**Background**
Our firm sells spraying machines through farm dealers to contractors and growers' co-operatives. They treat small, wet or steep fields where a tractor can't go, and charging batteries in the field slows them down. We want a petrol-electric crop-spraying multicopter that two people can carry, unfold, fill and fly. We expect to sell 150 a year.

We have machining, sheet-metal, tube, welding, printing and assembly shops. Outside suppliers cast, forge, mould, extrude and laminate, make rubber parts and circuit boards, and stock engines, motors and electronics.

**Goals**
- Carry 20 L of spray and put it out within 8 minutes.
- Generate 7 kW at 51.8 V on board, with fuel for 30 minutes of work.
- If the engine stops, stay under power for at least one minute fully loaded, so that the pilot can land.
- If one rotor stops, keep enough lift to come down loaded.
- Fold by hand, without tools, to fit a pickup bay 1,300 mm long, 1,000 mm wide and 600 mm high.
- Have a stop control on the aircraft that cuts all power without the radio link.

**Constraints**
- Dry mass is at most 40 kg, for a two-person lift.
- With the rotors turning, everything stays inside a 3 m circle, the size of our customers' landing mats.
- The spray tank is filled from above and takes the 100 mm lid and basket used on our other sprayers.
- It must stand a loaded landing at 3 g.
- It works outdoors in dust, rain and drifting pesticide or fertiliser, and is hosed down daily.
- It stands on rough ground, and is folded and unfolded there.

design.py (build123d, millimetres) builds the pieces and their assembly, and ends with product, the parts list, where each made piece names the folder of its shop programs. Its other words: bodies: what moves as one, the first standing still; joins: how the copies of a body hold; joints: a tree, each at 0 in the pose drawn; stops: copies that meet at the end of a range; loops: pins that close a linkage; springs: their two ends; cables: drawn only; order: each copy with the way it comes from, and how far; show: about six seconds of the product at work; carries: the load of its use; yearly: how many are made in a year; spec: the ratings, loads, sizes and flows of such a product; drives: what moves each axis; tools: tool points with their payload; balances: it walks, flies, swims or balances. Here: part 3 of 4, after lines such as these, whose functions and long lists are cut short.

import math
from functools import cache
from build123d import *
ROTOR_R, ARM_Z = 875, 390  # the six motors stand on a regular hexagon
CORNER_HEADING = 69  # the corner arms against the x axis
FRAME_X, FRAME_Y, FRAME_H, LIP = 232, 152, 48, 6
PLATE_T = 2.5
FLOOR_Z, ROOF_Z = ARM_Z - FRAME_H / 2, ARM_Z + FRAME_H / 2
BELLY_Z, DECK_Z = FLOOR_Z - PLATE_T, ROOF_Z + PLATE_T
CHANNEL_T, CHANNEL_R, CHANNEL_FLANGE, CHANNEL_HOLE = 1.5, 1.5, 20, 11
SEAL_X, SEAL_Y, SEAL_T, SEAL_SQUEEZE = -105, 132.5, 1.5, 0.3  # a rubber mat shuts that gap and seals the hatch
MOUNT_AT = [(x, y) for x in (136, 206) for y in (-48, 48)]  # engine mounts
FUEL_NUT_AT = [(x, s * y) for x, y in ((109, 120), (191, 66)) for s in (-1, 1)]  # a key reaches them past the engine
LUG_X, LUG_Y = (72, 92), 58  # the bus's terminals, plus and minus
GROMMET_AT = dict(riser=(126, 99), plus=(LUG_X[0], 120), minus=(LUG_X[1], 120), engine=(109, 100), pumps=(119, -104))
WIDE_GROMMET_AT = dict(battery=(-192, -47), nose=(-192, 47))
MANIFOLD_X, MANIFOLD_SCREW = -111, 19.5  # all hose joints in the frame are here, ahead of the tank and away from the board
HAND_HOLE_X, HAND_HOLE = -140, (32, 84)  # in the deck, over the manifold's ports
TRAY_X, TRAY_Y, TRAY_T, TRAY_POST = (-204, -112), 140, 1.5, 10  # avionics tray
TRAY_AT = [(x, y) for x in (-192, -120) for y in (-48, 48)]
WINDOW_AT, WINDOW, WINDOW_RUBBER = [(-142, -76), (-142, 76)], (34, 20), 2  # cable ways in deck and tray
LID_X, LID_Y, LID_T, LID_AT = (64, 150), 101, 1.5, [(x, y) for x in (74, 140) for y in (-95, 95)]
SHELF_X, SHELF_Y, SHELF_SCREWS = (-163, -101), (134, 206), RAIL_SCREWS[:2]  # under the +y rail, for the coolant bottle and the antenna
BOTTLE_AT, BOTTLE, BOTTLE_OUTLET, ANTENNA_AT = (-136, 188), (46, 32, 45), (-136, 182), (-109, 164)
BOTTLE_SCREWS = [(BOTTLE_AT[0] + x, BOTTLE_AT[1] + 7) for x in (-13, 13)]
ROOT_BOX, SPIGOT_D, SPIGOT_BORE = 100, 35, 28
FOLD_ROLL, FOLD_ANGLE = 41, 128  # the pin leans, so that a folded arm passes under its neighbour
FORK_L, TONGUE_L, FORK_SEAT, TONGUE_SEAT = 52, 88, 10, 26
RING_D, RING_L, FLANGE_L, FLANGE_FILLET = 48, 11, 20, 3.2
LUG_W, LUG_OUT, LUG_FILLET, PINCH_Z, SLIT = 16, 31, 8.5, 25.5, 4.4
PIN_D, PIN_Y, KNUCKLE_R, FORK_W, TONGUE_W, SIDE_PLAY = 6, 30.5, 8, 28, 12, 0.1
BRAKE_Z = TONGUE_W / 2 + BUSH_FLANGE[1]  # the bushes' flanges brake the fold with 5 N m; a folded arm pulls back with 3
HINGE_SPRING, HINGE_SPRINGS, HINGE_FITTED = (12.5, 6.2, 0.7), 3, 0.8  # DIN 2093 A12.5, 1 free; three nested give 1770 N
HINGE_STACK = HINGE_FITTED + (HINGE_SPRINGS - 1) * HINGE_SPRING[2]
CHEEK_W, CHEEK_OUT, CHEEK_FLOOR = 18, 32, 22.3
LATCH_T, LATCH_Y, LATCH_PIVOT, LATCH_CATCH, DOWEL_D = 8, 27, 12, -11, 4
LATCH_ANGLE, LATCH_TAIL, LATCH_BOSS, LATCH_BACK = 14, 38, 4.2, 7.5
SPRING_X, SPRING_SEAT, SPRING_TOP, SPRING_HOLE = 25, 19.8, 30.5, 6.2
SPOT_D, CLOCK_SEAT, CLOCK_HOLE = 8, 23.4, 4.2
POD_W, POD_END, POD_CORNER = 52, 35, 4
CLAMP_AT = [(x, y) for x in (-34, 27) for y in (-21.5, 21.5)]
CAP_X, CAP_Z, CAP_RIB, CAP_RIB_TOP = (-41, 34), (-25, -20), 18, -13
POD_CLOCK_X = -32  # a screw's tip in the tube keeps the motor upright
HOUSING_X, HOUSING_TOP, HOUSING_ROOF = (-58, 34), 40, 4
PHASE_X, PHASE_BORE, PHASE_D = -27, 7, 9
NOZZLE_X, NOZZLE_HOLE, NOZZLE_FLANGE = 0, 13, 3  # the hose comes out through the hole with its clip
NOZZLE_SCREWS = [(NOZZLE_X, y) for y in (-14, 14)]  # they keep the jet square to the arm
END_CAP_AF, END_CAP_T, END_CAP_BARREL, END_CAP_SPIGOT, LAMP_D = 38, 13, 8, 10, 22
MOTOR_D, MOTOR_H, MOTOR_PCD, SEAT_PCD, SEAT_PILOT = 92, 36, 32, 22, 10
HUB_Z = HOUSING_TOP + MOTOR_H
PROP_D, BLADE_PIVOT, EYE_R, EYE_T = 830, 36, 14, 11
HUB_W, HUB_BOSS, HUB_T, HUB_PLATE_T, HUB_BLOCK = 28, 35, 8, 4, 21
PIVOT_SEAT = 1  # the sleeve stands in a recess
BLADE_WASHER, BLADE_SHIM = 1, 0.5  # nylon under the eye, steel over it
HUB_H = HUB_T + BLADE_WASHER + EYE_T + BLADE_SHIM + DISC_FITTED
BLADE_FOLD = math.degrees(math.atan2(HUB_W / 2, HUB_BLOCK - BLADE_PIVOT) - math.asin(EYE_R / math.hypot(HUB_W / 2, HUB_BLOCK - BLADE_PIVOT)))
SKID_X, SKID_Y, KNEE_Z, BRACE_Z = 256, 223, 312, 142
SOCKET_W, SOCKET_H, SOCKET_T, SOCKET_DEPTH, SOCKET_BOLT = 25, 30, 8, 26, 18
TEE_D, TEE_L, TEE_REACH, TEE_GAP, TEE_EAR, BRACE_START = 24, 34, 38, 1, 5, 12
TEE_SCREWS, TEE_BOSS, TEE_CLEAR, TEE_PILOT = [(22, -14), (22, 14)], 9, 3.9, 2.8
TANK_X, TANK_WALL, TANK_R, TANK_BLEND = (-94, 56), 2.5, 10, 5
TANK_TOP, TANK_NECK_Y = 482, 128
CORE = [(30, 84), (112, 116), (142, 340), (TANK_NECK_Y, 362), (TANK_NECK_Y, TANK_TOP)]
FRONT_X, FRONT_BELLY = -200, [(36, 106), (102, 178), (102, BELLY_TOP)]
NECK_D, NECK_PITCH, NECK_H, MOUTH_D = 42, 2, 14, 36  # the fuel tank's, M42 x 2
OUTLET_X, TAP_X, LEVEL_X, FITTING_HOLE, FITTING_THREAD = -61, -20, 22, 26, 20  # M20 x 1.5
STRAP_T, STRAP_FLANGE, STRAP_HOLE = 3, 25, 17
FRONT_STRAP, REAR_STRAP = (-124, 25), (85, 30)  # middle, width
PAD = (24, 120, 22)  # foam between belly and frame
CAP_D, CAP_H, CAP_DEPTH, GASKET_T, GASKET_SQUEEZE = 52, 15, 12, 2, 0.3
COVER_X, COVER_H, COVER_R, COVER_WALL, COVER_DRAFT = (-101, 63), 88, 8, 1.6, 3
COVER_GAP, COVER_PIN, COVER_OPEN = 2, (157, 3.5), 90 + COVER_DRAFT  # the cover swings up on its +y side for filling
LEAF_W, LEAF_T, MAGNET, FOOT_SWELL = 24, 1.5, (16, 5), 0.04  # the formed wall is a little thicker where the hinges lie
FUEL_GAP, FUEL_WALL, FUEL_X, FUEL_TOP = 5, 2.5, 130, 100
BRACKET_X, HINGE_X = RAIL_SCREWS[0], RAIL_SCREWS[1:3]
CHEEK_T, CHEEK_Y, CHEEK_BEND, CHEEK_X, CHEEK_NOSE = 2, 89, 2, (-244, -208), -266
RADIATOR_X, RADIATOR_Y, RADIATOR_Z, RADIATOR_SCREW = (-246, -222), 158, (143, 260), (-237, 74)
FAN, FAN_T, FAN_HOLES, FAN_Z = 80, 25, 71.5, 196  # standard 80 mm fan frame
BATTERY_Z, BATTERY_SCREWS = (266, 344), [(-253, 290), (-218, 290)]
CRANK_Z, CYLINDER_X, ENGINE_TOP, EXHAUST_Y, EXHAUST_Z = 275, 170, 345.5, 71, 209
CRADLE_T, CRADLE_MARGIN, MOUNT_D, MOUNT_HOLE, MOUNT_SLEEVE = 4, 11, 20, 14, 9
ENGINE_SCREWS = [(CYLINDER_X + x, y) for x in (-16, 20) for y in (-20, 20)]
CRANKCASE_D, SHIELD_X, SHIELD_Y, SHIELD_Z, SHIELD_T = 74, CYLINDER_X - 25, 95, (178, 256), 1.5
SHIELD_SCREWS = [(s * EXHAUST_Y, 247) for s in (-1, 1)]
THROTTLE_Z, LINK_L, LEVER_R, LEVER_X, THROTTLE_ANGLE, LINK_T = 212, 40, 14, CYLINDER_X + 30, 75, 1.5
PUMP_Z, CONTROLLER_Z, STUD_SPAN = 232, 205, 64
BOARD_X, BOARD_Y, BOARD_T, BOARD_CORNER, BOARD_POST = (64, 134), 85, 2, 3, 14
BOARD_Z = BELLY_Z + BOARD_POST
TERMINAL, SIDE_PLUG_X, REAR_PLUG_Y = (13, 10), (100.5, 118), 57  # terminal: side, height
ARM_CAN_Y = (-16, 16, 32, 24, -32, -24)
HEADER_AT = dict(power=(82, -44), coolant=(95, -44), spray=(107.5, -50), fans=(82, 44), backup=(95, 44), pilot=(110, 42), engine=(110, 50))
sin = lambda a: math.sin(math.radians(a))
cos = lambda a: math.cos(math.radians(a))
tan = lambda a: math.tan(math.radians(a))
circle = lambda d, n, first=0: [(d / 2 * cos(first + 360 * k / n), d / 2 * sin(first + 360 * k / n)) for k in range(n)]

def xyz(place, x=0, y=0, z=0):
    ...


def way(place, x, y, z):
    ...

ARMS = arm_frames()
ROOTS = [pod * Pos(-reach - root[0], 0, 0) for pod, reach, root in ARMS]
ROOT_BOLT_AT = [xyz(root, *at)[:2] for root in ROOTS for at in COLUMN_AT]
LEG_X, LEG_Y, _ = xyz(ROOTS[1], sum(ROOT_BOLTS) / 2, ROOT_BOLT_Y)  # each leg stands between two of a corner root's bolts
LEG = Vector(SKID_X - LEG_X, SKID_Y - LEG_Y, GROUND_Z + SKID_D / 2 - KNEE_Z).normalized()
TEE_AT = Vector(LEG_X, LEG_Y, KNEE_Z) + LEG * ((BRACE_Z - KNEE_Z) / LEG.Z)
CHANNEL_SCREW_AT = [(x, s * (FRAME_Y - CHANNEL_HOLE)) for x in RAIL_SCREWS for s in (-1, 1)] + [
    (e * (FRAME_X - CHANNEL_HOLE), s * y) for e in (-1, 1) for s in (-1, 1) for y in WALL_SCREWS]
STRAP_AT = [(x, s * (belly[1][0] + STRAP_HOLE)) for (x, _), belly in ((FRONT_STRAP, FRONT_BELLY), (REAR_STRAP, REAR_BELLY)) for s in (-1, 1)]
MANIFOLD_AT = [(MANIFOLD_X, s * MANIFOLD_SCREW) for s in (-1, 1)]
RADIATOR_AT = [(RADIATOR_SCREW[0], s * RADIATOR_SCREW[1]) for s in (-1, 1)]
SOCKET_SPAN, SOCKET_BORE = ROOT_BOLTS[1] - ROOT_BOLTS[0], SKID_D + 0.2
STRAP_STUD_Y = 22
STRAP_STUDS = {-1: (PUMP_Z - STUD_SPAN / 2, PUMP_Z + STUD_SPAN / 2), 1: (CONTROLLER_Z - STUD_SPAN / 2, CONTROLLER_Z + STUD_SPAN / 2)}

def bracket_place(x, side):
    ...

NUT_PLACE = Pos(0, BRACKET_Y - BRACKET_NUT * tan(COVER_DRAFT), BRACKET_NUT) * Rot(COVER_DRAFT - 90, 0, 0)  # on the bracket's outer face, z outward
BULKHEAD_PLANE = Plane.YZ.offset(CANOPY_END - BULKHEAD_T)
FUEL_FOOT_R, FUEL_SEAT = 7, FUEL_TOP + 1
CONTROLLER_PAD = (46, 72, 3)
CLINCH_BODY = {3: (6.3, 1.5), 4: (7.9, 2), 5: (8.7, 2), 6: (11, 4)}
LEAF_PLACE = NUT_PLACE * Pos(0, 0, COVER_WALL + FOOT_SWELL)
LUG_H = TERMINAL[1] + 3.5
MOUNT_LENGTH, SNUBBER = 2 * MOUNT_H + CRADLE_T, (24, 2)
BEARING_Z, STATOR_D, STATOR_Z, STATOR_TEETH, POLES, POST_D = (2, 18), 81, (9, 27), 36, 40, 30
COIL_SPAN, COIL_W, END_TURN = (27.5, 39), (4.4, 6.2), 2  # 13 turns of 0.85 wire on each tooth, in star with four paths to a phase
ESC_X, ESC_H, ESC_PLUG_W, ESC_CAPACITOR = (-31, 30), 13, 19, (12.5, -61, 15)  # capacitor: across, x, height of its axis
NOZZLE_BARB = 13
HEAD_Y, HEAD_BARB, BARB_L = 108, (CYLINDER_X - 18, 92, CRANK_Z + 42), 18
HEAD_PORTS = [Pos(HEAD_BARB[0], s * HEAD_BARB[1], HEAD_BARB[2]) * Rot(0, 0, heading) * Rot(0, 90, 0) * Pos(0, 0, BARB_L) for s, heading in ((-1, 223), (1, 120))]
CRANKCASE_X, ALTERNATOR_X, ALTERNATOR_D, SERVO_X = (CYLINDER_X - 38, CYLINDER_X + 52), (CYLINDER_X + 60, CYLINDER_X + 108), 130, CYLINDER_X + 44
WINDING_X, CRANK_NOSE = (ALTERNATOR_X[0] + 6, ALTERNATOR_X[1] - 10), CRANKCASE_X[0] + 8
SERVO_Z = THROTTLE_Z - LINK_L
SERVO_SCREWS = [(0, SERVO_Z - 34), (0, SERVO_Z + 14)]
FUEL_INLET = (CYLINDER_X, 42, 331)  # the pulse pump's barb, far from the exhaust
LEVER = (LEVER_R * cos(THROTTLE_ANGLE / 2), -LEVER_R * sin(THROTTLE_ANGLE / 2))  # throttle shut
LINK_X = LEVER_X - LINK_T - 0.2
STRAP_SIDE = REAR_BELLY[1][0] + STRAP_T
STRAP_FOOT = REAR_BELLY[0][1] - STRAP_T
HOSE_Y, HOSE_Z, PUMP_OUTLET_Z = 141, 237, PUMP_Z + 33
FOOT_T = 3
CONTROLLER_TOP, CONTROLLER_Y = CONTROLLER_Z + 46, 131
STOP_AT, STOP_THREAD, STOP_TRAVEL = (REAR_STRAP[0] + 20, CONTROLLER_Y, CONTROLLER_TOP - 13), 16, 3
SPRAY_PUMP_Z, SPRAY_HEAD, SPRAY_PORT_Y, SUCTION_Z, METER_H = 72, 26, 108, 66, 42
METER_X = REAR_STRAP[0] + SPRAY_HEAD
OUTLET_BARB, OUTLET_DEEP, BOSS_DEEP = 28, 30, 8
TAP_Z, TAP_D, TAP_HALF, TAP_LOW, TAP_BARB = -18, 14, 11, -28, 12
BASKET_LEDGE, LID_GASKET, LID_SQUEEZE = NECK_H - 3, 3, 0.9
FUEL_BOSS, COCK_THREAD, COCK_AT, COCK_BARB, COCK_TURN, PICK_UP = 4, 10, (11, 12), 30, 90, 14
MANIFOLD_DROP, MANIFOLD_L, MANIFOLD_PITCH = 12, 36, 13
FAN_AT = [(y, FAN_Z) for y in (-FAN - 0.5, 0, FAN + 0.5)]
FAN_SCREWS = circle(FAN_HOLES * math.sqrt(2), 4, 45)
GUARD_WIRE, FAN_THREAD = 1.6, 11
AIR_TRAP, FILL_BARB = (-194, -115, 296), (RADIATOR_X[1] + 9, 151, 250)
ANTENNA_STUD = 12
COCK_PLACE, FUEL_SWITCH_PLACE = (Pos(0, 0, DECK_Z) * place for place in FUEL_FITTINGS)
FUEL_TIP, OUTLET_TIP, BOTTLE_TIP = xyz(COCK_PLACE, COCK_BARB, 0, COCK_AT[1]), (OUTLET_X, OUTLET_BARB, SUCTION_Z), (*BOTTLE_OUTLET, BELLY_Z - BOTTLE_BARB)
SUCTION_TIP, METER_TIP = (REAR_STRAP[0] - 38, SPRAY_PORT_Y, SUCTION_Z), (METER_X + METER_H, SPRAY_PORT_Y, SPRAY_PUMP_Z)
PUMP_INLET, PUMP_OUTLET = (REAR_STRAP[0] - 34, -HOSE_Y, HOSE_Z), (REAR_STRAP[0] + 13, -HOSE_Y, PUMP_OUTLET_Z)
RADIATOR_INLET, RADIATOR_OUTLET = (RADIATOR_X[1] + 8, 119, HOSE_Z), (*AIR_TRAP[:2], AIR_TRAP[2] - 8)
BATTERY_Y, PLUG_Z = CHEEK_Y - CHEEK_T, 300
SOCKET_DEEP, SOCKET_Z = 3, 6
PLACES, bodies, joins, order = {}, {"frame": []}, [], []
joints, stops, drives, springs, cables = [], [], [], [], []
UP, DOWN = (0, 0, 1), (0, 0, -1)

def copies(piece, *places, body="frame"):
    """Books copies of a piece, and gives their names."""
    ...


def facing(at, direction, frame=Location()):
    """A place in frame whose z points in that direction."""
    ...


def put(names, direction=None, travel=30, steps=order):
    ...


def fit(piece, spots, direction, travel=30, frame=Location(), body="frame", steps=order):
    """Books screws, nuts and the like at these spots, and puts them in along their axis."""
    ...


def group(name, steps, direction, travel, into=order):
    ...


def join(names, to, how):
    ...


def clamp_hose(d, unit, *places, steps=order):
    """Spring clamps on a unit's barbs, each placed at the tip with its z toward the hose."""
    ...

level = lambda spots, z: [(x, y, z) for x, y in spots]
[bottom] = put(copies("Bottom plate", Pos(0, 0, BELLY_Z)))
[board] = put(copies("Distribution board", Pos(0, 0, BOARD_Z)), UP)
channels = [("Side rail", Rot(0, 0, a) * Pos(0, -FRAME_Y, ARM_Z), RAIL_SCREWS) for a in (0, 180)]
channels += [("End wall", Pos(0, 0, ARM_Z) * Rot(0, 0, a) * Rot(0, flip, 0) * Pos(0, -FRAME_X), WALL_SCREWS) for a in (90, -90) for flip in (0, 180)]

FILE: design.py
for piece, place, screws in channels:
    steps = []
    [name] = put(copies(piece, place), steps=steps)
    for s in (-1, 1):
        join(fit("Clinch nut M4", [(x, CHANNEL_HOLE, s * (FRAME_H / 2 - CHANNEL_T)) for x in screws], (0, 0, -s), 10, place, steps=steps), name, "press")
    group(name + " with nuts", steps, UP, 60)
under_cheeks = lambda x, y: x == CHANNEL_HOLE - FRAME_X
under_shelf = lambda x, y: x in SHELF_SCREWS and y > 0
fit("Screw M4x8", level([at for at in CHANNEL_SCREW_AT if not under_cheeks(*at) and not under_shelf(*at)], BELLY_Z), DOWN)
put(copies("Bottle shelf", Pos(0, 0, BELLY_Z - PLATE_T)), DOWN)
fit("Screw M4x10", level([at for at in CHANNEL_SCREW_AT if under_shelf(*at)], BELLY_Z - PLATE_T), DOWN)
put(copies("Left cheek", Location()) + copies("Right cheek", Location()), DOWN)
fit("Screw M4x10", level([at for at in CHANNEL_SCREW_AT if under_cheeks(*at)], BELLY_Z - CHEEK_T), DOWN, 12)
roots = [copies("Short arm root" if k % 3 else "Long arm root", place)[0] for k, place in enumerate(ROOTS)]
put(roots, UP, 60)

# Top plate, with the manifold under it
steps = []
[top] = put(copies("Top plate", Pos(0, 0, ROOF_Z)), steps=steps)
join(put(copies("Tray post", *[Pos(x, y, ROOF_Z) for x, y in TRAY_AT]), DOWN, steps=steps), top, "press")
join(fit("Clinch nut M3", level(LID_AT, ROOF_Z), DOWN, 10, steps=steps), top, "press")
join(put(copies("Deck grommet", *[Pos(x, y, ROOF_Z) for x, y in WINDOW_AT]), UP, steps=steps), top, "snap")
put(copies("Manifold", Pos(MANIFOLD_X, 0, ROOF_Z)), DOWN, steps=steps)
fit("Screw M4x8", level(MANIFOLD_AT, DECK_Z), UP, steps=steps)
group("deck", steps, UP, 60)
join(put(copies("Deck seal", Pos(0, 0, DECK_Z)), UP), top, "glue")
for side in (-1, 1):
    steps, place = [], bracket_place(BRACKET_X, side)
    [name] = put(copies("Cover bracket", place), steps=steps)
    join(fit("Clinch nut M4", [(0, 0, -CHANNEL_T)], DOWN, 10, place * NUT_PLACE, steps=steps), name, "press")
    group(name + " with nut", steps, UP, 30)
leaves = [put(copies("Deck leaf", Pos(x, 0, DECK_Z)) + copies("Cover leaf", Pos(x, 0, DECK_Z), body="cover"), UP) for x in HINGE_X]
magnet_at = [(x, CHANNEL_HOLE - FRAME_Y) for x in HINGE_X]
magnets = fit("Magnet", level(magnet_at, DECK_Z), UP)
under_fitting = lambda x, y: x in (BRACKET_X, *HINGE_X)
fit("Screw M4x8", level([at for at in CHANNEL_SCREW_AT if not under_fitting(*at)], DECK_Z), UP)
fit("Screw M4x10", level([at for at in CHANNEL_SCREW_AT if under_fitting(*at) and at not in magnet_at], DECK_Z + CHANNEL_T) + level(magnet_at, DECK_Z + MAGNET[1] / 2), UP)
# The canopy hooks over this screw's tip, which stands 3 beyond its wall, and takes a thumb screw on the other side
fit("Peg", [(0, 0, -CHANNEL_T - CLINCH_BODY[4][1])], DOWN, 10, bracket_place(BRACKET_X, -1) * NUT_PLACE)

# Root bolts; eight of them also carry the leg sockets
legs = [(e, s) for e in (-1, 1) for s in (-1, 1)]
sockets = [Pos(e * LEG_X, s * LEG_Y, BELLY_Z) * Rot(0, 0, e * s * CORNER_HEADING) * Rot(180, 0, 0) for e, s in legs]
at_leg = lambda x, y: math.hypot(abs(x) - LEG_X, abs(y) - LEG_Y) < SOCKET_SPAN / 2 + 1
fit("Screw M5x60", level([at for at in ROOT_BOLT_AT if not at_leg(*at)], DECK_Z), UP, 70)
fit("Locknut M5", level([at for at in ROOT_BOLT_AT if not at_leg(*at)], BELLY_Z), DOWN, 12)
put(copies("Leg socket", *sockets), DOWN, 20)
fit("Screw M5x60", level([at for at in ROOT_BOLT_AT if at_leg(*at)], DECK_Z), UP, 70)

# Skids
put(copies("Skid", Location(), Rot(0, 0, 180)), DOWN, 40)
for place in sockets:
    out = 1 if (place * Pos(0, 1)).position.length > place.position.length else -1
    fit("Screw M4x35", [(0, out * SOCKET_W / 2, SOCKET_BOLT)], (0, out, 0), 35, place)
    fit("Locknut M4", [(0, -out * SOCKET_W / 2, SOCKET_BOLT)], (0, -out, 0), 10, place)
for n, turn in enumerate((Location(), Rot(0, 0, 180))):
    [brace] = put(copies("Skid brace", turn * Pos(0, TEE_AT.Y, BRACE_Z)), way(turn, 0, 1, 0), 40)
    for e in (-1, 1):
        tee = turn * Plane((e * TEE_AT.X, TEE_AT.Y, BRACE_Z), x_dir=(-e, 0, 0), z_dir=Vector(-e, 0, 0).cross(Vector(0, LEG.Y, LEG.Z))).location
        halves = put(copies("Left tee half", tee), way(tee, 0, 0, 1)) + put(copies("Right tee half", tee * Rot(180, 0, 0)), way(tee, 0, 0, -1))
        fit("Tapping screw", level(TEE_SCREWS, TEE_EAR), UP, 20, tee)
        join(halves, brace, "clamp")
        join(halves, f"Skid-{n + 1}", "clamp")

# Now every lead of the board is plugged or screwed on through the hatch, every hose is pushed home through the hand hole, and their free ends are drawn out through roots and grommets
join(put(copies("Terminal boot", *[Pos(x, s * LUG_Y, BOARD_Z + BOARD_T) * Rot(0, 0, 90 - 90 * s) for x in LUG_X for s in (-1, 1)]), UP, 60), board, "glue")
put(copies("Hatch lid", Pos(0, 0, DECK_Z + SEAL_T - SEAL_SQUEEZE)), UP)
fit("Screw M3x8", level(LID_AT, DECK_Z + SEAL_T - SEAL_SQUEEZE + LID_T), UP)
join(put(copies("Deck plug", Pos(HAND_HOLE_X, 0, ROOF_Z)), UP), top, "snap")

# Fuel tank, screwed on before the engine is in the driver's way. Its cock and hose are outside the frame
steps, CLUNK_AT = [], (FUEL_X, 0, DECK_Z + FUEL_GAP + FUEL_WALL + 7)
[fuel_tank] = put(copies("Fuel tank", Pos(0, 0, DECK_Z)), steps=steps)
join(put(copies("Tank nut", *[Pos(x, y, DECK_Z) for x, y in FUEL_NUT_AT]), DOWN, steps=steps), fuel_tank, "weld")
for piece, place in (("Fuel outlet", COCK_PLACE), ("Fuel switch", FUEL_SWITCH_PLACE)):
    join(put(copies(piece, place), way(place, 0, 0, 1), 45, steps), fuel_tank, "weld")
[cock, cock_plug] = put(copies("Fuel cock", COCK_PLACE) + copies("Cock plug", COCK_PLACE, body="fuel cock"), way(COCK_PLACE, 0, 0, 1), 12, steps)
clamp_hose(6, cock, COCK_PLACE * Pos(COCK_BARB, 0, COCK_AT[1]) * Rot(0, 90, 0) * Rot(0, 0, -90), steps=steps)
join(put(copies("Clunk", facing(CLUNK_AT, (0, -1, 0))), UP, 120, steps), fuel_tank, "rests")
join(put(copies("Filler neck", Pos(FUEL_X, 0, DECK_Z + FUEL_SEAT)), UP, steps=steps), fuel_tank, "weld")
group("fuel tank", steps, UP, 60)
fit("Screw M5x12", level(FUEL_NUT_AT, ROOF_Z), DOWN, 70)
under = DECK_Z + FUEL_SEAT + NECK_H + GASKET_T - GASKET_SQUEEZE
put(copies("Cap gasket", Pos(FUEL_X, 0, under - GASKET_T)), UP)
[cap] = put(copies("Filler cap", Pos(FUEL_X, 0, under - CAP_DEPTH)), UP)
join(put(copies("Breather", Pos(FUEL_X, 0, under)), UP), cap, "snap")
joints.append(dict(name="fuel cock", type="hinge", on="frame", moves="fuel cock", at=xyz(COCK_PLACE, COCK_AT[0], 0, COCK_AT[1]), axis=way(COCK_PLACE, 0, -1, 0), range=(0, COCK_TURN), holds_by=[cock, cock_plug]))
stops += [dict(joint="fuel cock", at=angle, between=[cock_plug, cock]) for angle in (0, COCK_TURN)]

# Generator set on its cradle
steps, here = [], Location()
plugs = [facing((CYLINDER_X + 31, s * 93, CRANK_Z), (1, 0, 0)) for s in (-1, 1)]
put(copies("Engine", here) + copies("Crankshaft", here, body="crankshaft") + copies("Throttle", here, body="throttle") + copies("Air filter", here) + copies("Plug cap", *plugs)
    + copies("Header", Pos(0, -EXHAUST_Y), Pos(0, EXHAUST_Y)) + copies("Silencer", Pos(0, -EXHAUST_Y), Pos(0, EXHAUST_Y)), steps=steps)
put(copies("Servo", here) + copies("Servo horn", here, body="servo horn"), (0, 1, 0), 40, steps)
fit("Screw M3x6", [(SERVO_X - 2.5, y, z) for y, z in SERVO_SCREWS], (-1, 0, 0), 8, steps=steps)
put(copies("Throttle link", Pos(LINK_X, LEVER[0], THROTTLE_Z - LINK_L / 2 + LEVER[1]) * Rot(0, 90, 0), body="throttle link"), (-1, 0, 0), 4, steps)
for z, body in ((THROTTLE_Z, "throttle"), (SERVO_Z, "servo horn")):
    clip = put(copies("Link clip", Pos(LEVER_X - 2.52, LEVER[0], z + LEVER[1]) * Rot(0, 90, 0) * Rot(0, 0, -90), body=body), (0, 1, 0), 15, steps)
    join(clip, body.capitalize() + "-1", "snap")
clamp_hose(16, "Engine-1", *[port * Rot(0, 0, 180) for port in HEAD_PORTS], steps=steps)
clamp_hose(6, "Engine-1", facing(FUEL_INLET, (0, 1, 0)), steps=steps)
put(copies("Heat shield", Plane.YZ.offset(SHIELD_X - SHIELD_T).location), (-1, 0, 0), steps=steps)
fit("Screw M4x8", [(SHIELD_X - SHIELD_T, y, z) for y, z in SHIELD_SCREWS], (-1, 0, 0), 12, steps=steps)
put(copies("Engine cradle", Pos(0, 0, ENGINE_TOP)), UP, steps=steps)
fit("Screw M6x16", level(ENGINE_SCREWS, ENGINE_TOP + CRADLE_T), UP, steps=steps)
SNUBBER_Z = BELLY_Z - MOUNT_LENGTH - SNUBBER[1]
for x, y in MOUNT_AT:
    put(copies("Engine mount", facing((x, y, ENGINE_TOP), DOWN)) + copies("Mount sleeve", Pos(x, y, SNUBBER_Z)), DOWN, 20, steps)
fit("Engine mount", level(MOUNT_AT, ENGINE_TOP + CRADLE_T), UP, steps=steps)
group("generator", steps, DOWN, 250)
fit("Screw M6x45", level(MOUNT_AT, SNUBBER_Z), DOWN, 50)
joints += [dict(name="crankshaft", type="hinge", on="frame", moves="crankshaft", at=(CYLINDER_X, 0, CRANK_Z), axis=(1, 0, 0)),
           dict(name="servo", type="hinge", on="frame", moves="servo horn", at=(LEVER_X, 0, SERVO_Z), axis=(1, 0, 0), range=(0, THROTTLE_ANGLE)),
           dict(name="throttle link", type="hinge", on="servo horn", moves="throttle link", at=(LEVER_X, LEVER[0], SERVO_Z + LEVER[1]), axis=(1, 0, 0)),
           dict(name="throttle", type="hinge", on="frame", moves="throttle", at=(LEVER_X, 0, THROTTLE_Z), axis=(1, 0, 0))]
loops = [dict(between=["throttle link", "throttle"], at=(LEVER_X, LEVER[0], THROTTLE_Z + LEVER[1]), axis=(1, 0, 0))]
drives += [dict(joint="crankshaft", by=["Engine-1", "Crankshaft-1"], rated=10, peak=12, speed=7500 * 6),
           dict(joint="servo", by=["Servo-1", "Servo horn-1"], rated=0.5, peak=1.5, speed=400)]

# Spray tank, raised through the frame and strapped against its pads
steps, FILLER_X = [], sum(TANK_X) / 2
[tank] = put(copies("Spray tank", here), steps=steps)
for boss, insert, x in (("Tank outlet", "Strainer", OUTLET_X), ("Switch boss", "Level switch", LEVEL_X)):
    join(put(copies(boss, Pos(x, 0, CORE[0][1])), DOWN, steps=steps), tank, "weld")
    put(copies(insert, Pos(x, 0, CORE[0][1])), DOWN, 70, steps)
TAP_PLACE = Pos(TAP_X, 0, CORE[0][1])
join(put(copies("Switch boss", TAP_PLACE), DOWN, steps=steps), tank, "weld")
[tap, tap_plug] = put(copies("Drain cock", TAP_PLACE) + copies("Drain plug", TAP_PLACE, body="drain cock"), DOWN, 20, steps)
joints.append(dict(name="drain cock", type="hinge", on="frame", moves="drain cock", at=xyz(TAP_PLACE, z=TAP_Z), axis=(1, 0, 0), range=(0, COCK_TURN), holds_by=[tap, tap_plug]))
stops += [dict(joint="drain cock", at=angle, between=[tap_plug, tap]) for angle in (0, COCK_TURN)]
clamp_hose(12, "Tank outlet-1", facing(OUTLET_TIP, (0, 1, 0)), steps=steps)
join(put(copies("Filler ring", Pos(FILLER_X, 0, TANK_TOP)), UP, steps=steps), tank, "weld")
join(put(copies("Tank pad", *[Pos(x, 0, BELLY_Z - PAD[2]) for x in (FRONT_STRAP[0], 90)]), DOWN, 25), bottom, "glue")
group("spray tank", steps, DOWN, 420)
under = TANK_TOP + NECK_H + LID_GASKET - LID_SQUEEZE
put(copies("Filler basket", Pos(FILLER_X, 0, TANK_TOP + BASKET_LEDGE)), UP, 90)
[_, lid] = put(copies("Lid gasket", Pos(FILLER_X, 0, under - LID_GASKET)) + copies("Tank lid", Pos(FILLER_X, 0, under - CAP_DEPTH)), UP)
join(put(copies("Breather", Pos(FILLER_X, 0, under)), UP), lid, "snap")
for piece, (x, _), side_studs in (("Front strap", FRONT_STRAP, {}), ("Rear strap", REAR_STRAP, STRAP_STUDS)):
    steps = []
    [name] = put(copies(piece, Pos(x, 0)), steps=steps)
    studs = [([(x, s * STRAP_STUD_Y, STRAP_FOOT + STRAP_T) for s in (-1, 1)], DOWN)] + [([(x, s * (STRAP_SIDE - STRAP_T), z) for z in heights], (0, s, 0)) for s, heights in side_studs.items()]
    for spots, direction in studs:
        join(put(copies("Stud M4x12", *[facing(at, direction) for at in spots]), tuple(-Vector(direction)), 15, steps), name, "press")
    group(name + " with studs", steps, DOWN, 270)
fit("Screw M5x12", level(STRAP_AT, BELLY_Z - STRAP_T), DOWN, 300)
for piece, x in (("Radar", FRONT_STRAP[0]), ("Spray pump", REAR_STRAP[0])):
    put(copies(piece, here), DOWN)
    fit("Locknut M4", [(x, s * STRAP_STUD_Y, STRAP_FOOT - FOOT_T) for s in (-1, 1)], DOWN, 12)
[meter] = fit("Flow meter", [(METER_X, SPRAY_PORT_Y, SPRAY_PUMP_Z)], (1, 0, 0), 12)
clamp_hose(8, meter, facing(METER_TIP, (1, 0, 0)))
clamp_hose(12, "Spray pump-1", facing(SUCTION_TIP, (-1, 0, 0)))
for piece, s in (("Coolant pump", -1), ("Generator controller", 1)):
    order.append({"put": copies(piece, here), "path": [(0, s * 12, 0), (0, s * 12, 26), (0, s * 200, 26)]})
    fit("Locknut M4", [(REAR_STRAP[0], s * (STRAP_SIDE + FOOT_T), z) for z in STRAP_STUDS[s]], (0, s, 0), 12)
clamp_hose(16, "Coolant pump-1", facing(PUMP_INLET, (-1, 0, 0)), facing(PUMP_OUTLET, UP))
place = facing(STOP_AT, (0, 1, 0))
[switch, button] = put(copies("Stop switch", place) + copies("Stop button", place, body="stop button"), (0, 1, 0), 20)
joints.append(dict(name="stop button", type="slide", on="frame", moves="stop button", at=STOP_AT, axis=(0, -1, 0), range=(0, STOP_TRAVEL), holds_by=[switch, button]))
stops += [dict(joint="stop button", at=travel, between=[button, switch]) for travel in (0, STOP_TRAVEL)]

# Nose
[radiator] = put(copies("Radiator", here), DOWN, 10)
clamp_hose(16, radiator, facing(RADIATOR_INLET, (1, 0, 0)), facing(RADIATOR_OUTLET, DOWN))

clamp_hose(8, radiator, facing(FILL_BARB, (1, 0, 0)))
order.append({"put": copies("Screw M5x12", *[Pos(x, y, RADIATOR_Z[1] + CHEEK_T) for x, y in RADIATOR_AT]), "path": [(0, 0, 14), (-60, 0, 14)]})
[bottle, _] = put(copies("Coolant bottle", Pos(0, 0, BELLY_Z)) + copies("Antenna", Pos(*ANTENNA_AT, BELLY_Z)), UP)
fit("Screw M4x8", level(BOTTLE_SCREWS, BELLY_Z - PLATE_T), DOWN, 12)
fit("Locknut M6", level([ANTENNA_AT], BELLY_Z - PLATE_T), DOWN, 12)
clamp_hose(8, bottle, facing(BOTTLE_TIP, DOWN))
for n, (y, z) in enumerate(FAN_AT, 1):
    place, name = Pos(RADIATOR_X[0], y, z) * Rot(0, -90, 0), f"fan {n}"
    fan = put(copies("Fan frame", place) + copies("Fan wheel", place, body=name), (-1, 0, 0))
    put(copies("Fan guard", place * Pos(0, 0, FAN_T)), (-1, 0, 0))
    fit("Screw M4x35", level(FAN_SCREWS, FAN_T + GUARD_WIRE), UP, 40, place)
    joints.append(dict(name=name, type="hinge", on="frame", moves=name, at=xyz(place), axis=(-1, 0, 0)))
    drives.append(dict(joint=name, by=fan, rated=0.013, peak=0.02, speed=12000 * 6))
[battery] = put(copies("Battery", here), (-1, 0, 0), 70)
for s in (-1, 1):
    fit("Washer 5x15", [(x, s * CHEEK_Y, z) for x, z in BATTERY_SCREWS], (0, s, 0), 10)
    fit("Screw M5x12", [(x, s * (CHEEK_Y + 1.2), z) for x, z in BATTERY_SCREWS], (0, s, 0), 14)
place = Plane((CHEEK_NOSE, 0, PLUG_Z), x_dir=(0, 1, 0), z_dir=(-1, 0, 0)).location
[disconnect, *buttons] = put(copies("Disconnect", place) + copies("Disconnect button", place * Pos(-30, 0, 16), place * Pos(30, 0, 16)), (-1, 0, 0))
join([disconnect], battery, "press")  # a plug on sprung contacts, pulled out by hand
join(buttons, disconnect, "press")  # they are the plug's own release buttons

TRAY_Z = ROOF_Z + TRAY_POST + TRAY_T
MODULES = {"Flight controller": [(-136, 0)], "Power module": [(-181, -78), (-181, 78)], "Signal hub": [(-183, -23)], "Radio": [(-187, 21)], "GNSS receiver": [(-181, -120), (-181, 120)]}
[tray] = put(copies("Avionics tray", Pos(0, 0, TRAY_Z - TRAY_T)), UP)
fit("Screw M3x6", level(TRAY_AT, TRAY_Z), UP)
join(put(copies("Tray grommet", *[Pos(x, y, TRAY_Z - TRAY_T) for x, y in WINDOW_AT]), UP), tray, "snap")
join(put(copies("Damping pad", Pos(*MODULES["Flight controller"][0], TRAY_Z)), UP), tray, "glue")
for piece, spots in MODULES.items():
    on_pad = piece == "Flight controller"
    join(put(copies(piece, *[Pos(*at, TRAY_Z + on_pad * CONTROLLER_PAD[2]) for at in spots]), UP), "Damping pad-1" if on_pad else tray, "glue")
steps = []
[canopy] = put(copies("Canopy", Pos(0, 0, DECK_Z)), steps=steps)
join(put(copies("Bulkhead", Pos(0, 0, DECK_Z) * BULKHEAD_PLANE.location), (1, 0, 0), 10, steps), canopy, "glue")
order.append({"group": "canopy", "steps": steps})
order.append({"put": ["@canopy"], "turn": dict(at=(0, -FRAME_Y, DECK_Z), axis=(1, 0, 0), angle=10), "path": [(0, -4, 0), (0, -4, 100)]})
fit("Thumb screw", [(0, 0, COVER_WALL)], UP, 12, bracket_place(BRACKET_X, 1) * NUT_PLACE)
steps = []
[cover] = put(copies("Cover", Pos(0, 0, DECK_Z), body="cover"), steps=steps)
for x, side in [(x, side) for side in (-1, 1) for x in HINGE_X]:
    aside, place = [], bracket_place(x, side)
    [angle] = put(copies("Cover angle", place, body="cover"), steps=aside)
    if side > 0:
        join(fit("Clinch nut M4", [(0, 0, -CHANNEL_T)], DOWN, 10, place * NUT_PLACE, "cover", aside), angle, "press")
    group(angle + " ready", aside, (0, -side, 0), 20, steps)
    join([angle], cover, "glue")
order.append({"group": "cover", "steps": steps})
order.append({"put": ["@cover"], "path": [(0, -2, 0), (0, -2, 100)]})
for x in HINGE_X:
    fit("Screw M4x8", [(0, 0, LEAF_T)], UP, 12, bracket_place(x, 1) * LEAF_PLACE, "cover")
joints.append(dict(name="cover", type="hinge", on="frame", moves="cover", at=(0, COVER_PIN[0], DECK_Z + COVER_PIN[1]), axis=(-1, 0, 0), range=(0, COVER_OPEN), holds_by=leaves[0]))
stops += [dict(joint="cover", at=0, between=["Cover angle-1", magnets[0]]), dict(joint="cover", at=COVER_OPEN, between=leaves[0][::-1])]

# Arms, from the root out
BLADE_Z, BLADE_STOWED = HUB_Z + HUB_T + BLADE_WASHER + EYE_T / 2, 90
ESC_Z = HOUSING_TOP - HOUSING_ROOF - ESC_H
FOLDS = [pod * Pos(-reach, 0, 0) * Rot(-FOLD_ROLL, 0, 0) for pod, reach, _ in ARMS]
for n, ((pod, reach, _), fold, root) in enumerate(zip(ARMS, FOLDS, roots), 1):
    arm, rotor, latch, hand = f"arm {n}", f"rotor {n}", f"latch {n}", 1 if n % 2 else -1
    outward, pin_way, latch_way = way(pod, 1, 0, 0), way(fold, 0, 0, 1), way(fold, 0, -1, 0)

    def pinch(x, body, clocking_screw):
        fit("Screw M4x16", [(x, -LUG_W / 2, -PINCH_Z)], (0, -1, 0), 25, fold, body)
        fit(clocking_screw, [(x, -CLOCK_SEAT, 0)], (0, -1, 0), 15, fold, body)

    [fork] = put(copies("Hinge fork", fold), outward, FORK_L)
    join([fork], root, "glue")
    pinch(RING_L / 2 - FORK_L, "frame", "Screw M4x10")
    join(put(copies("Cable sleeve", facing((0, 0, 0), (-1, 0, 0), fold)), outward), fork, "glue")
    [catch] = put(copies("Dowel", fold * Pos(LATCH_CATCH, -LATCH_Y, -CHEEK_W / 2)), pin_way)
    join([catch], fork, "press")
    steps = []
    [tongue] = put(copies("Hinge tongue", fold, body=arm), steps=steps)
    bushes = [put(copies("Hinge bush", facing((0, PIN_Y, s * TONGUE_W / 2), (0, 0, -s), fold), body=arm), way(fold, 0, 0, s), 10, steps)[0] for s in (-1, 1)]
    join(bushes, tongue, "press")
    join(put(copies("Cable sleeve", facing((0, 0, 0), (1, 0, 0), fold), body=arm), way(pod, -1, 0, 0), steps=steps), tongue, "glue")
    group(tongue + " with bushes", steps, outward, 30)
    put(copies("Hinge pin", fold * Pos(0, PIN_Y, BRAKE_Z)), pin_way, 45)
    for piece, below in [("Hinge spring", k * HINGE_SPRING[2]) for k in range(HINGE_SPRINGS)] + [("Washer M5", HINGE_STACK), ("Locknut M5", HINGE_STACK + 1)]:
        fit(piece, [(0, PIN_Y, -FORK_W / 2 - below)], DOWN, 15, fold)
    [spring] = fit("Latch spring", [(SPRING_X, -SPRING_SEAT, 0)], (0, -1, 0), 15, fold, arm)
    [hook] = put(copies("Latch", fold * Pos(LATCH_PIVOT, -LATCH_Y), body=latch), latch_way, 20)
    join(put(copies("Dowel", fold * Pos(LATCH_PIVOT, -LATCH_Y, -CHEEK_W / 2), body=arm), pin_way), tongue, "press")
    [tube] = put(copies("Long arm tube" if (n - 1) % 3 else "Short arm tube", pod, body=arm), outward, TONGUE_L)
    join([tongue], tube, "glue")
    pinch(TONGUE_L - RING_L / 2, arm, "Screw M4x8")
    order.append({"put": copies("Blade strap", facing((TONGUE_L + 1, 0, 0), (1, 0, 0), fold), body=arm), "in_place": "wound"})
    join(order[-1]["put"], tube, "tie")

    put(copies("Pod saddle", pod, body=arm), UP)
    steps, motor = [], pod * Pos(0, 0, HOUSING_TOP)
    [housing] = put(copies("Pod housing", pod, body=arm), steps=steps)
    join(put(copies("Phase grommet", motor * Pos(PHASE_X, 0, -HOUSING_ROOF), body=arm), UP, steps=steps), housing, "snap")
    [base, *_, bell, _] = put(copies("Motor base", motor, body=arm) + copies("Motor stator", motor, body=arm) + copies("Motor winding", motor, body=arm)
                              + copies("Motor bearing", *[motor * Pos(0, 0, z) for z in BEARING_Z], body=arm)
                              + copies("Motor bell", motor, body=rotor) + copies("Motor magnets", motor, body=rotor), UP, steps=steps)
    fit("Screw M4x10", level(circle(MOTOR_PCD, 4, 45), HOUSING_TOP - HOUSING_ROOF), DOWN, 30, pod, arm, steps)
    join(put(copies("Speed controller", pod * Pos(0, 0, ESC_Z), body=arm), DOWN, steps=steps), housing, "glue")  # thermal adhesive; the phase leads are soldered on first
    group(f"motor {n}", steps, UP, 40)
    put(copies("Pod clamp", pod, body=arm), DOWN)
    fit("Screw M4x10", [(POD_CLOCK_X, 0, CAP_Z[0])], DOWN, 15, pod, arm)
    fit("Screw M4x55", level(CLAMP_AT, CAP_Z[0]), DOWN, 60, pod, arm)  # they squeeze the tube between saddle and clamp
    steps, place = [], pod * Pos(NOZZLE_X, 0, CAP_Z[0])
    [nozzle, _] = put(copies("Nozzle", place, body=arm) + copies("Nozzle tip", place, body=arm), steps=steps)
    join(put(copies("Hose clamp 6", place * Pos(0, 0, NOZZLE_BARB), body=arm), UP, 8, steps), nozzle, "clamp")
    group(nozzle + " on its hose", steps, DOWN, 30)
    fit("Screw M4x8", level(NOZZLE_SCREWS, CAP_Z[0] - NOZZLE_FLANGE), DOWN, 20, pod, arm)
    [end_cap] = put(copies("End cap", pod * Pos(POD_END, 0, 0) * Rot(0, 90, 0), body=arm), outward)
    join([end_cap], tube, "glue")
    join(put(copies("Lamp", pod * Pos(POD_END + END_CAP_T, 0, 0) * Rot(0, 90, 0), body=arm), outward), end_cap, "glue")

    hub = pod * Rot(0, 0, 90)
    [hub_name] = put(copies("Hub", hub * Pos(0, 0, HUB_Z), body=rotor), UP)
    pivots = circle(2 * BLADE_PIVOT, 2)
    for piece, z in (("Pivot sleeve", HUB_T - PIVOT_SEAT), ("Blade washer", HUB_T)):
        fit(piece, level(pivots, HUB_Z + z), UP, 20, hub, rotor)
    for letter, turn in zip("ab", (0, 180)):
        place, name = hub * Rot(0, 0, turn) * Pos(BLADE_PIVOT, 0, BLADE_Z), f"blade {n}{letter}"
        [wing] = put(copies("CCW blade" if hand > 0 else "CW blade", place, body=name), UP)
        [shim] = fit("Blade shim", [(0, 0, EYE_T / 2)], UP, 20, place, rotor)
        fit("Disc spring", [(0, 0, EYE_T / 2 + BLADE_SHIM)], UP, 20, place, rotor)
        joints.append(dict(name=name, type="hinge", on=rotor, moves=name, at=xyz(place), axis=UP, range=(-BLADE_FOLD, BLADE_FOLD), holds_by=[shim, wing]))
        stops += [dict(joint=name, at=s * BLADE_FOLD, between=[wing, hub_name]) for s in (-1, 1)]
    put(copies("Hub plate", hub * Pos(0, 0, HUB_Z + HUB_H), body=rotor), UP)
    fit("Screw M4x35", level(circle(SEAT_PCD, 4, 45), HUB_Z + HUB_H + HUB_PLATE_T), UP, 40, hub, rotor)
    fit("Screw M6x25", level(pivots, HUB_Z + HUB_H + HUB_PLATE_T), UP, 30, hub, rotor)

    # The latch locks an arm open, and the sprung bushes hold it wherever it is put. For transport the strap is unwound and drawn round the tube and both stowed blades
    joints[-2:-2] = [
        dict(name=f"fold {n}", type="hinge", on="frame", moves=arm, at=xyz(fold, 0, PIN_Y), axis=pin_way, range=(0, FOLD_ANGLE), holds_by=[bushes[0], fork],
             after={latch: LATCH_ANGLE, f"blade {n}a": BLADE_STOWED, f"blade {n}b": -BLADE_STOWED}),
        dict(name=latch, type="hinge", on=arm, moves=latch, at=xyz(fold, LATCH_PIVOT, -LATCH_Y), axis=pin_way, range=(0, LATCH_ANGLE)),
        dict(name=rotor, type="hinge", on=arm, moves=rotor, at=xyz(motor), axis=(0, 0, hand))]
    stops += [dict(joint=f"fold {n}", at=angle, between=[tongue, fork]) for angle in (0, FOLD_ANGLE)]
    stops += [dict(joint=latch, at=0, between=[hook, catch]), dict(joint=latch, at=LATCH_ANGLE, between=[hook, tongue])]
    springs.append({"copy": spring, "from": [arm, xyz(fold, SPRING_X, -SPRING_SEAT)], "to": [latch, xyz(fold, SPRING_X, -SPRING_TOP)]})
    drives.append(dict(joint=rotor, by=[base, bell], rated=4, peak=8, speed=4600 * 6))

# Supply rails
#   51.8 V bus: generator controller (135 A) and battery (165 A, through its fuse, its output switch and the anti-spark disconnect) meet on the distribution board,
#   each by a pair of 16 mm2 leads on 250 A terminals. The alternator's three leads (110 A) are 16 mm2 too.
#   From the board: six speed controllers by XT60 plugs and 12 AWG pairs. Each takes 25 A in hover at 57 kg, 21 A at 50 kg and 14 A with the tank empty: the battery gives the excess
#   in the first minute or two of spraying, and is charged again after it. One controller may take 60 A; the flight controller holds the six together to 290 A.
#   Behind a self-resetting fuse each: spray pump (1.2 A), coolant pump (0.4 A), three fans (1.4 A together) and two power modules (0.3 A).
#   12 V from either power module: flight controller (two inputs), which feeds both GNSS receivers and the radar; signal hub and radio.
# Drivers and inputs
#   Rotor motors: sensorless, no brake; three phase leads from the speed controller under each, which also feeds the lamp and takes its orders by the CAN pair in the arm's harness.
#   Starter-generator, spark plugs, throttle servo, speed and heat sensors, fuel switch: generator controller, on CAN through the board.
#   Spray pump: its own driver, on CAN; flow meter and level switch plug into it. Fans: their own drivers, running while the bus is live.
#   Heading comes from the two GNSS antennas, 240 apart; no compass is relied on.
# Stop: the radio's stop switch disarms the speed controllers and cuts the ignition. The button on the generator controller does without radio and CAN:
#   it breaks the ignition and, by a lead of its own, opens the battery's output switch, which leaves the bus dead.
# Leads end in plugs or screwed lugs and are tied down beside them; an arm's harness unplugs under the pod's hood. Plugs, lugs and ties are not drawn
SLEEVED, RED_WIRE, HOSE = "black rubber", "red rubber", "white plastic"
HARNESS_D, WIRE_D, SIGNAL_D, HOSE_D, MAIN_D, LOOM_D, LEAD_D, COOLANT_D = 8, 4.5, 2.5, 6, 7, 3.5, 2, 16


def run(d, *corners, body="frame"):
    """Points and directions along straight runs, with bends of 3.2 diameters at the corners."""
    spots = [Vector(corner) for corner in corners]
    ways = [(b - a).normalized() for a, b in zip(spots, spots[1:])]
    points = [(spots[0], ways[0])]
    for corner, a, b in zip(spots[1:], ways, ways[1:]):
        half, r = a.get_angle(b) / 2, 3.2 * d
        bend = [(corner - a * (r * tan(half)), a), (corner + (b - a).normalized() * (r / cos(half) - r), (a + b).normalized()), (corner + b * (r * tan(half)), b)]
        points += bend[(bend[0][0] - points[-1][0]).dot(a) < 1:]
    points = points[:-1 if (spots[-1] - points[-1][0]).dot(ways[-1]) < 1 else None] + [(spots[-1], ways[-1])]
    return [[body, tuple(at), tuple(direction)] for at, direction in points]


def strand(bundle, left, up):
    """One wire of a bundle, beside its centre line."""
    points, across = [], Vector(UP).cross(Vector(bundle[0][2]))
    for body, at, direction in bundle:
        along = Vector(direction)
        across = (across - along * across.dot(along)).normalized()
        points.append([body, tuple(Vector(at) + across * left + along.cross(across) * up), direction])
    return points


def lay(d, finish, *corners, body="frame"):
    cables.append(dict(d=d, finish=finish, through=run(d, *corners, body=body)))


# Lanes in the channels beside the tank's neck, and where the board's sockets stand
LANE_Y, LANE_Z, LOOM_Z = (134, 145), (379, 390, 402), 408
PLUG_LEVEL, LUG_LEVEL, HEADER_LEVEL, PORT_Z = BOARD_Z + BOARD_T + 4.5, BOARD_Z + BOARD_T + LUG_H, BOARD_Z + BOARD_T + 6, ROOF_Z - MANIFOLD_DROP
CROSS_X = (-108, -120)
COIL_R, COIL_TURNS, COIL_END, AT_FOLD = 11, 4, -84, 5.5  # harness and hose wind loosely round each other in the tube: folding takes 60 of their slack
COIL_RAMP, COIL_STEPS = 0.1, 28

for n, ((pod, reach, root), base) in enumerate(zip(ARMS, ROOTS), 1):
    arm, side, nose = f"arm {n}", (0, 1, 1, 0, -1, -1)[n - 1], n in (3, 4, 5)
    on_pod = lambda *spots: [xyz(pod, *spot) for spot in spots]

    def entry(y, z, across):
        """Where a line along the root, offset by y and z, meets the plane at y = across."""
        at, along = Vector(xyz(base, 0, y, z)), Vector(way(base, 1, 0, 0))
        return [tuple(at + along * ((across - at.Y) / along.Y))] if side else []

    def coil(phase, r):
        """From the hinge to the pod, winding round the tube's axis."""
        start = TONGUE_SEAT - reach

        def spot(s):
            lead_in, lead_out = (max(0, COIL_RAMP - t) ** 2 / (2 * COIL_RAMP) for t in (s, 1 - s))
            ease = (s - COIL_RAMP / 2 + lead_in - lead_out) / (1 - COIL_RAMP)
            angle, radius = phase + 90 - FOLD_ROLL + (360 * COIL_TURNS + FOLD_ROLL) * ease, AT_FOLD + (r - AT_FOLD) * sin(90 * min(1, s / COIL_RAMP / 2)) ** 2
            return Vector(xyz(pod, start + (COIL_END - start) * s, radius * cos(angle), radius * sin(angle)))
        return [[arm, tuple(spot(s)), tuple((spot(s + 0.001) - spot(s - 0.001)).normalized())] for s in (k / COIL_STEPS for k in range(COIL_STEPS))]

    beside, above = AT_FOLD * sin(FOLD_ROLL), AT_FOLD * cos(FOLD_ROLL)
    low = PLUG_LEVEL - ARM_Z
    if nose:
        lane, cross, plug_x, lane_side = {3: (1, 1, 1, 1), 4: (0, 0, 0, 1), 5: (1, 1, 0, -1)}[n]
        y, z, x = lane_side * LANE_Y[lane], LANE_Z[0] if n == 5 else PLUG_LEVEL, SIDE_PLUG_X[plug_x]
        to = side * (REAR_PLUG_Y - 6) if side else -beside
        supply = [(x, lane_side * (BOARD_Y - 2), PLUG_LEVEL), (x, y, z), (CROSS_X[cross], y, z), (CROSS_X[cross], to, z)] + entry(beside, low, to)
    else:
        supply = [(BOARD_X[1] - 2, side * REAR_PLUG_Y, PLUG_LEVEL)] + entry(beside, low, side * REAR_PLUG_Y)
    inboard = run(HARNESS_D, *supply, xyz(base, 40, beside, low), xyz(base, ROOT_BOX + 60, beside, above), xyz(base, root[0] - TONGUE_SEAT, beside, above))
    outboard = run(HARNESS_D, *on_pod((COIL_END, 0, COIL_R), (-62, 0, COIL_R), (-43, 0, ESC_Z + 4.5), (ESC_X[0], 0, ESC_Z + 4.5)), body=arm)
    harness = inboard + coil(0, COIL_R) + outboard
    cables += [dict(d=WIRE_D, finish=finish, through=strand(harness, left, -0.6)) for finish, left in ((RED_WIRE, 2.4), (SLEEVED, -2.4))]
    signal, (x, y) = strand(harness, 0, 2.9)[3 if nose else len(inboard) - 7:], (HEADER_AT["pilot"][0], ARM_CAN_Y[n - 1])
    at, along = (Vector(v) for v in signal[0][1:])
    over = LANE_Z[1] + 5
    lead = [(x + 11 + lane * 4, y * 1.3, over + 2 * lane), (at.X + 24, at.Y - math.copysign(30, y), over), at - along * 12] if nose else [(x + 24, y * abs(side), over - 2), at - along * 50]
    cables.append(dict(d=SIGNAL_D, finish="grey rubber", through=run(SIGNAL_D, (x, y, HEADER_LEVEL), (x, y, over), *lead, at) + signal[1:]))

    # The rear arms' hoses run back through the lanes and over the board in one length
    high, port_x, port_y = PORT_Z - ARM_Z, MANIFOLD_X - 4, side * MANIFOLD_PITCH
    if nose:
        feed = [(port_x, port_y)] + [(-151, port_y), (-151, side * 42)] * abs(side)
    elif n == 6:
        feed = [(port_x, 2 * port_y), (-141, 2 * port_y), (-141, -LANE_Y[1]), (86, -LANE_Y[1]), (128, -46)]
    else:
        s = side or -1
        feed = [(MANIFOLD_X, s * (MANIFOLD_L - 4)), (MANIFOLD_X, s * LANE_Y[0]), (72, s * LANE_Y[0]), (128, 46) if side else (126, -beside - 1)]
    inboard = run(HOSE_D, *level(feed, PORT_Z), *entry(-beside - 1, high, side * (62 if nose else 46)), xyz(base, 30, -beside - 1, high),
                  xyz(base, ROOT_BOX + 60, -beside, -above), xyz(base, root[0] - TONGUE_SEAT, -beside, -above))
    outboard = run(HOSE_D, *on_pod((COIL_END, 0, -COIL_R), (-66, 0, -COIL_R), (-34, 0, 7.5), (NOZZLE_X, 0, 7.5), (NOZZLE_X, 0, CAP_Z[0] + NOZZLE_BARB)), body=arm)
    cables.append(dict(d=HOSE_D, finish=HOSE, through=inboard + coil(180, COIL_R) + outboard))

    for x, y in circle(3.6, 3):
        lay(3, SLEEVED, *on_pod((PHASE_X + x, y, ESC_Z + ESC_H - 5), (PHASE_X + x, y, HOUSING_TOP + STATOR_Z[0] - END_TURN)), body=arm)
    lay(LEAD_D, SLEEVED, *on_pod((ESC_X[0], 6.5, 26), (-42, 6.5, 26), (-42, 6.5, 6), (POD_END + END_CAP_T - 12, 6.5, 6)), body=arm)

# The bus
BATTERY_TERMINAL = -214
for k, (finish, hole) in enumerate(((RED_WIRE, GROMMET_AT["plus"]), (SLEEVED, GROMMET_AT["minus"]))):
    lay(MAIN_D, finish, (*hole, CONTROLLER_TOP), (*hole, LUG_LEVEL), (LUG_X[k], LUG_Y, LUG_LEVEL))
    (x, y), lane, cross = WIDE_GROMMET_AT["battery"], -LANE_Y[k], CROSS_X[0] + 4 - 8 * k
    y += 4 - 8 * k
    drop = (x - BATTERY_TERMINAL) / (BELLY_Z + PLATE_T / 2 - BATTERY_Z[1])
    lay(MAIN_D, finish, (LUG_X[k], -LUG_Y, LUG_LEVEL), (LUG_X[k], lane, LANE_Z[1]), (cross, lane, LANE_Z[1]), (cross, y, LANE_Z[1]),
        (BATTERY_TERMINAL + drop * (LANE_Z[1] - BATTERY_Z[1]), y, LANE_Z[1]), (BATTERY_TERMINAL, y, BATTERY_Z[1]))

# Looms between the board, the avionics and the units under the frame
SOCKET_LEVEL, PILOT_LEVEL, (WINDOW_X, WINDOW_Y) = TRAY_Z + SOCKET_Z, TRAY_Z + CONTROLLER_PAD[2] + SOCKET_Z, WINDOW_AT[1]
(PILOT_X, _), (MODULE_X, MODULE_Y), (GNSS_X, GNSS_Y) = MODULES["Flight controller"][0], MODULES["Power module"][1], MODULES["GNSS receiver"][1]
MODULE_FACE, PILOT_SIDE, CONTROLLER_FACE = MODULE_X + 18 - SOCKET_DEEP, 35 - SOCKET_DEEP, REAR_STRAP[0] + 33


def forward(header, lane_y, turn_x):
    """From a socket on the board along the roof of a lane."""
    x, y = HEADER_AT[header]
    return [(x, y, HEADER_LEVEL), (x, y, LOOM_Z), (x - 14, lane_y, LOOM_Z), (turn_x, lane_y, LOOM_Z)]


for header, s, piece, (length, width) in (("power", -1, "Signal hub", (36, 44)), ("backup", 1, "Radio", (30, 36))):
    [(x, y)], window = MODULES[piece], s * (WINDOW_Y + 4)
    lay(LOOM_D, SLEEVED, *forward(header, s * 137, -122), (WINDOW_X - 7, window, LOOM_Z), (WINDOW_X - 7, window, SOCKET_LEVEL), (MODULE_FACE, window, SOCKET_LEVEL))
    lay(LOOM_D, SLEEVED, (MODULE_FACE, s * 63, SOCKET_LEVEL), (PILOT_X - 10, s * 63, SOCKET_LEVEL), (PILOT_X - 10, s * PILOT_SIDE, PILOT_LEVEL))
    lay(LOOM_D, SLEEVED, (MODULE_X - 7, s * (MODULE_Y - 22 + SOCKET_DEEP), SOCKET_LEVEL), (MODULE_X - 7, y + s * (width / 2 - SOCKET_DEEP), SOCKET_LEVEL))
    lay(LOOM_D, SLEEVED, (PILOT_X - 22 + SOCKET_DEEP, y, PILOT_LEVEL), (x + length / 2 - SOCKET_DEEP, y, SOCKET_LEVEL))
    lay(LOOM_D, SLEEVED, (GNSS_X + 18, s * GNSS_Y, SOCKET_LEVEL), (PILOT_X + 11, s * GNSS_Y, SOCKET_LEVEL), (PILOT_X + 11, s * PILOT_SIDE, PILOT_LEVEL))
lay(LOOM_D, SLEEVED, *forward("pilot", 133.5, -112), (PILOT_X + 4, WINDOW_Y, LOOM_Z), (PILOT_X + 4, WINDOW_Y, PILOT_LEVEL), (PILOT_X + 4, PILOT_SIDE, PILOT_LEVEL))
(x, y), hole = HEADER_AT["engine"], GROMMET_AT["engine"]
lay(LOOM_D, SLEEVED, (x, y, HEADER_LEVEL), (x, y, LANE_Z[2]), (*hole, LANE_Z[2]), (*hole, 300), (hole[0], 112, 275), (hole[0], 112, CONTROLLER_TOP))
(x, y), (u, v) = HEADER_AT["coolant"], GROMMET_AT["pumps"]
lay(LOOM_D, SLEEVED, (x, y, HEADER_LEVEL), (x, y, LOOM_Z), (u + 2, v, LOOM_Z), (u + 2, v, 340), (REAR_STRAP[0], v, 290), (REAR_STRAP[0], v, PUMP_Z + 23))
x, y = HEADER_AT["spray"]
lay(LOOM_D, SLEEVED, (x, y, HEADER_LEVEL), (x, y, LANE_Z[2] - 5), (u - 2, v, LANE_Z[2] - 5), (u - 2, v, 352), (u - 2, -70, 330), (u - 2, -50, 150), (u - 2, 40, SPRAY_PUMP_Z + 20),
    (u + 8, 50, SPRAY_PUMP_Z), (REAR_STRAP[0] + 24, 50, SPRAY_PUMP_Z))
lay(LOOM_D, SLEEVED, (METER_X + 18, SPRAY_PORT_Y - 12, SPRAY_PUMP_Z), (METER_X + 18, 70, SPRAY_PUMP_Z), (REAR_STRAP[0] + 24, 70, SPRAY_PUMP_Z))
lay(LOOM_D, SLEEVED, (LEVEL_X, 0, CORE[0][1] - BOSS_DEEP - 4), (LEVEL_X, 0, SUCTION_Z - 12), (40, 45, SPRAY_PUMP_Z), (REAR_STRAP[0] - 24, 45, SPRAY_PUMP_Z))
(u, v), fan_x, fan_top = WIDE_GROMMET_AT["nose"], RADIATOR_X[0] - FAN_T / 2, FAN_Z + FAN / 2
lay(LOOM_D, SLEEVED, *forward("fans", 130, -104), (-104, v + 11, LOOM_Z), (-168, v + 2, LOOM_Z), (u, v + 4, LOOM_Z), (u, v + 4, 352), (u, 110, 352), (u, 110, RADIATOR_Z[1] + 20),
    (fan_x, 110, RADIATOR_Z[1] + 8), (fan_x, 110, fan_top))
x, y = PILOT_X - 3, WINDOW_Y - 4
lay(LOOM_D, SLEEVED, (x, PILOT_SIDE, PILOT_LEVEL), (x, y, PILOT_LEVEL), (x, y, LOOM_Z), (-168, v - 3, LOOM_Z), (u, v - 3, LOOM_Z), (u, v - 3, 360), (FRONT_X - 4, v - 3, 346),
    (FRONT_X - 4, 0, STRAP_FOOT - 10), (FRONT_STRAP[0] - 20, 0, STRAP_FOOT - 10))
(x, y), over = MODULES["Radio"][0], SOCKET_LEVEL + 5
lay(LEAD_D, SLEEVED, (x + 5, y + 18 - SOCKET_DEEP, SOCKET_LEVEL), (x + 5, 50, SOCKET_LEVEL), (WINDOW_X - 11, 50, over), (WINDOW_X - 11, WINDOW_Y - 2, over), (WINDOW_X - 11, WINDOW_Y - 2, LOOM_Z + 1),
    (u + 5, v, LOOM_Z - 6), (u + 5, v, 354), (-141, 70, 352), (-141, 130, 352), (-120, 150, 338), (*ANTENNA_AT, 338), (*ANTENNA_AT, BELLY_Z - ANTENNA_STUD))
for (a, _), (b, _) in zip(FAN_AT, FAN_AT[1:]):
    lay(LOOM_D, SLEEVED, (fan_x, a + 20, fan_top), (fan_x, a + 20, fan_top + 12), (fan_x, b - 20, fan_top + 12), (fan_x, b - 20, fan_top))

# Generator set: all leads keep 20 from the exhaust
phases = run(HARNESS_D + 0.5, (WINDING_X[0], 40, 254), (207, 40, 254), (207, 118, 250), (150, 118, 236), (CONTROLLER_FACE, 118, 236))
cables += [dict(d=MAIN_D, finish="orange rubber", through=strand(phases, left, up)) for left, up in circle(8.2, 3, 90)]
lay(LOOM_D, SLEEVED, (CONTROLLER_FACE, 126, 165), (SERVO_X + 17, 126, 165), (SERVO_X + 17, 10, 165))
lay(LOOM_D, SLEEVED, (102, 107, CONTROLLER_TOP), (102, 107, 282), (CRANKCASE_X[0] + 3, 70, 282), (CRANKCASE_X[0] + 3, 36, 282))
PLUG_CAP_X = CYLINDER_X + 49
lay(4, SLEEVED, (PLUG_CAP_X, 101, CRANK_Z), (PLUG_CAP_X, 114, CRANK_Z), (115, 113, CRANK_Z), (115, 113, CONTROLLER_TOP))
lay(4, SLEEVED, (PLUG_CAP_X, -93, CRANK_Z + 9), (PLUG_CAP_X, -93, 320), (PLUG_CAP_X, 100, 320), (200, 113, 282), (150, 113, 282), (114, 125, 282), (114, 125, CONTROLLER_TOP))
sensor = xyz(FUEL_SWITCH_PLACE, z=FUEL_BOSS + 10)
lay(LEAD_D, SLEEVED, xyz(FUEL_SWITCH_PLACE, z=FUEL_BOSS + 2), sensor, (sensor[0], 112, 300), (sensor[0], 126, 175), (CONTROLLER_FACE, 126, 175))
x = REAR_STRAP[0] - 21.5
lay(LEAD_D, RED_WIRE, (x, CONTROLLER_Y, 215), (x, 140, 215), (TANK_X[0] - 8, 130, 215), (-150, 107, 215), (-190, 110, PLUG_Z), (-203, 98, PLUG_Z), (CHEEK_X[1], 76, PLUG_Z))

# Fuel, coolant and spray lines
x, y, z = CLUNK_AT
inner = xyz(COCK_PLACE, z=-PICK_UP - 22)
lay(5, "yellow rubber", xyz(COCK_PLACE, z=-PICK_UP), inner, (x + 42, -60, z), (x, -60, z), (x, -11, z))
bend = xyz(COCK_PLACE, COCK_BARB + 20, 0, COCK_AT[1])
lay(HOSE_D, "yellow rubber", FUEL_TIP, bend, (bend[0], 72, FUEL_INLET[2]), (FUEL_INLET[0], 72, FUEL_INLET[2]), FUEL_INLET)
lay(8, SLEEVED, BOTTLE_TIP, (*BOTTLE_OUTLET, FILL_BARB[2]), (-190, *FILL_BARB[1:]), FILL_BARB)
lay(COOLANT_D, SLEEVED, PUMP_INLET, (-70, -HOSE_Y, HOSE_Z), (*AIR_TRAP[:2], HOSE_Z - 5), RADIATOR_OUTLET)
lay(COOLANT_D, SLEEVED, PUMP_OUTLET, (*PUMP_OUTLET[:2], HEAD_BARB[2]), xyz(HEAD_PORTS[0]))
lay(COOLANT_D, SLEEVED, xyz(HEAD_PORTS[1]), xyz(HEAD_PORTS[1], z=44), (45, 146, HOSE_Z), (-100, HOSE_Y, HOSE_Z), (-175, *RADIATOR_INLET[1:]), RADIATOR_INLET)
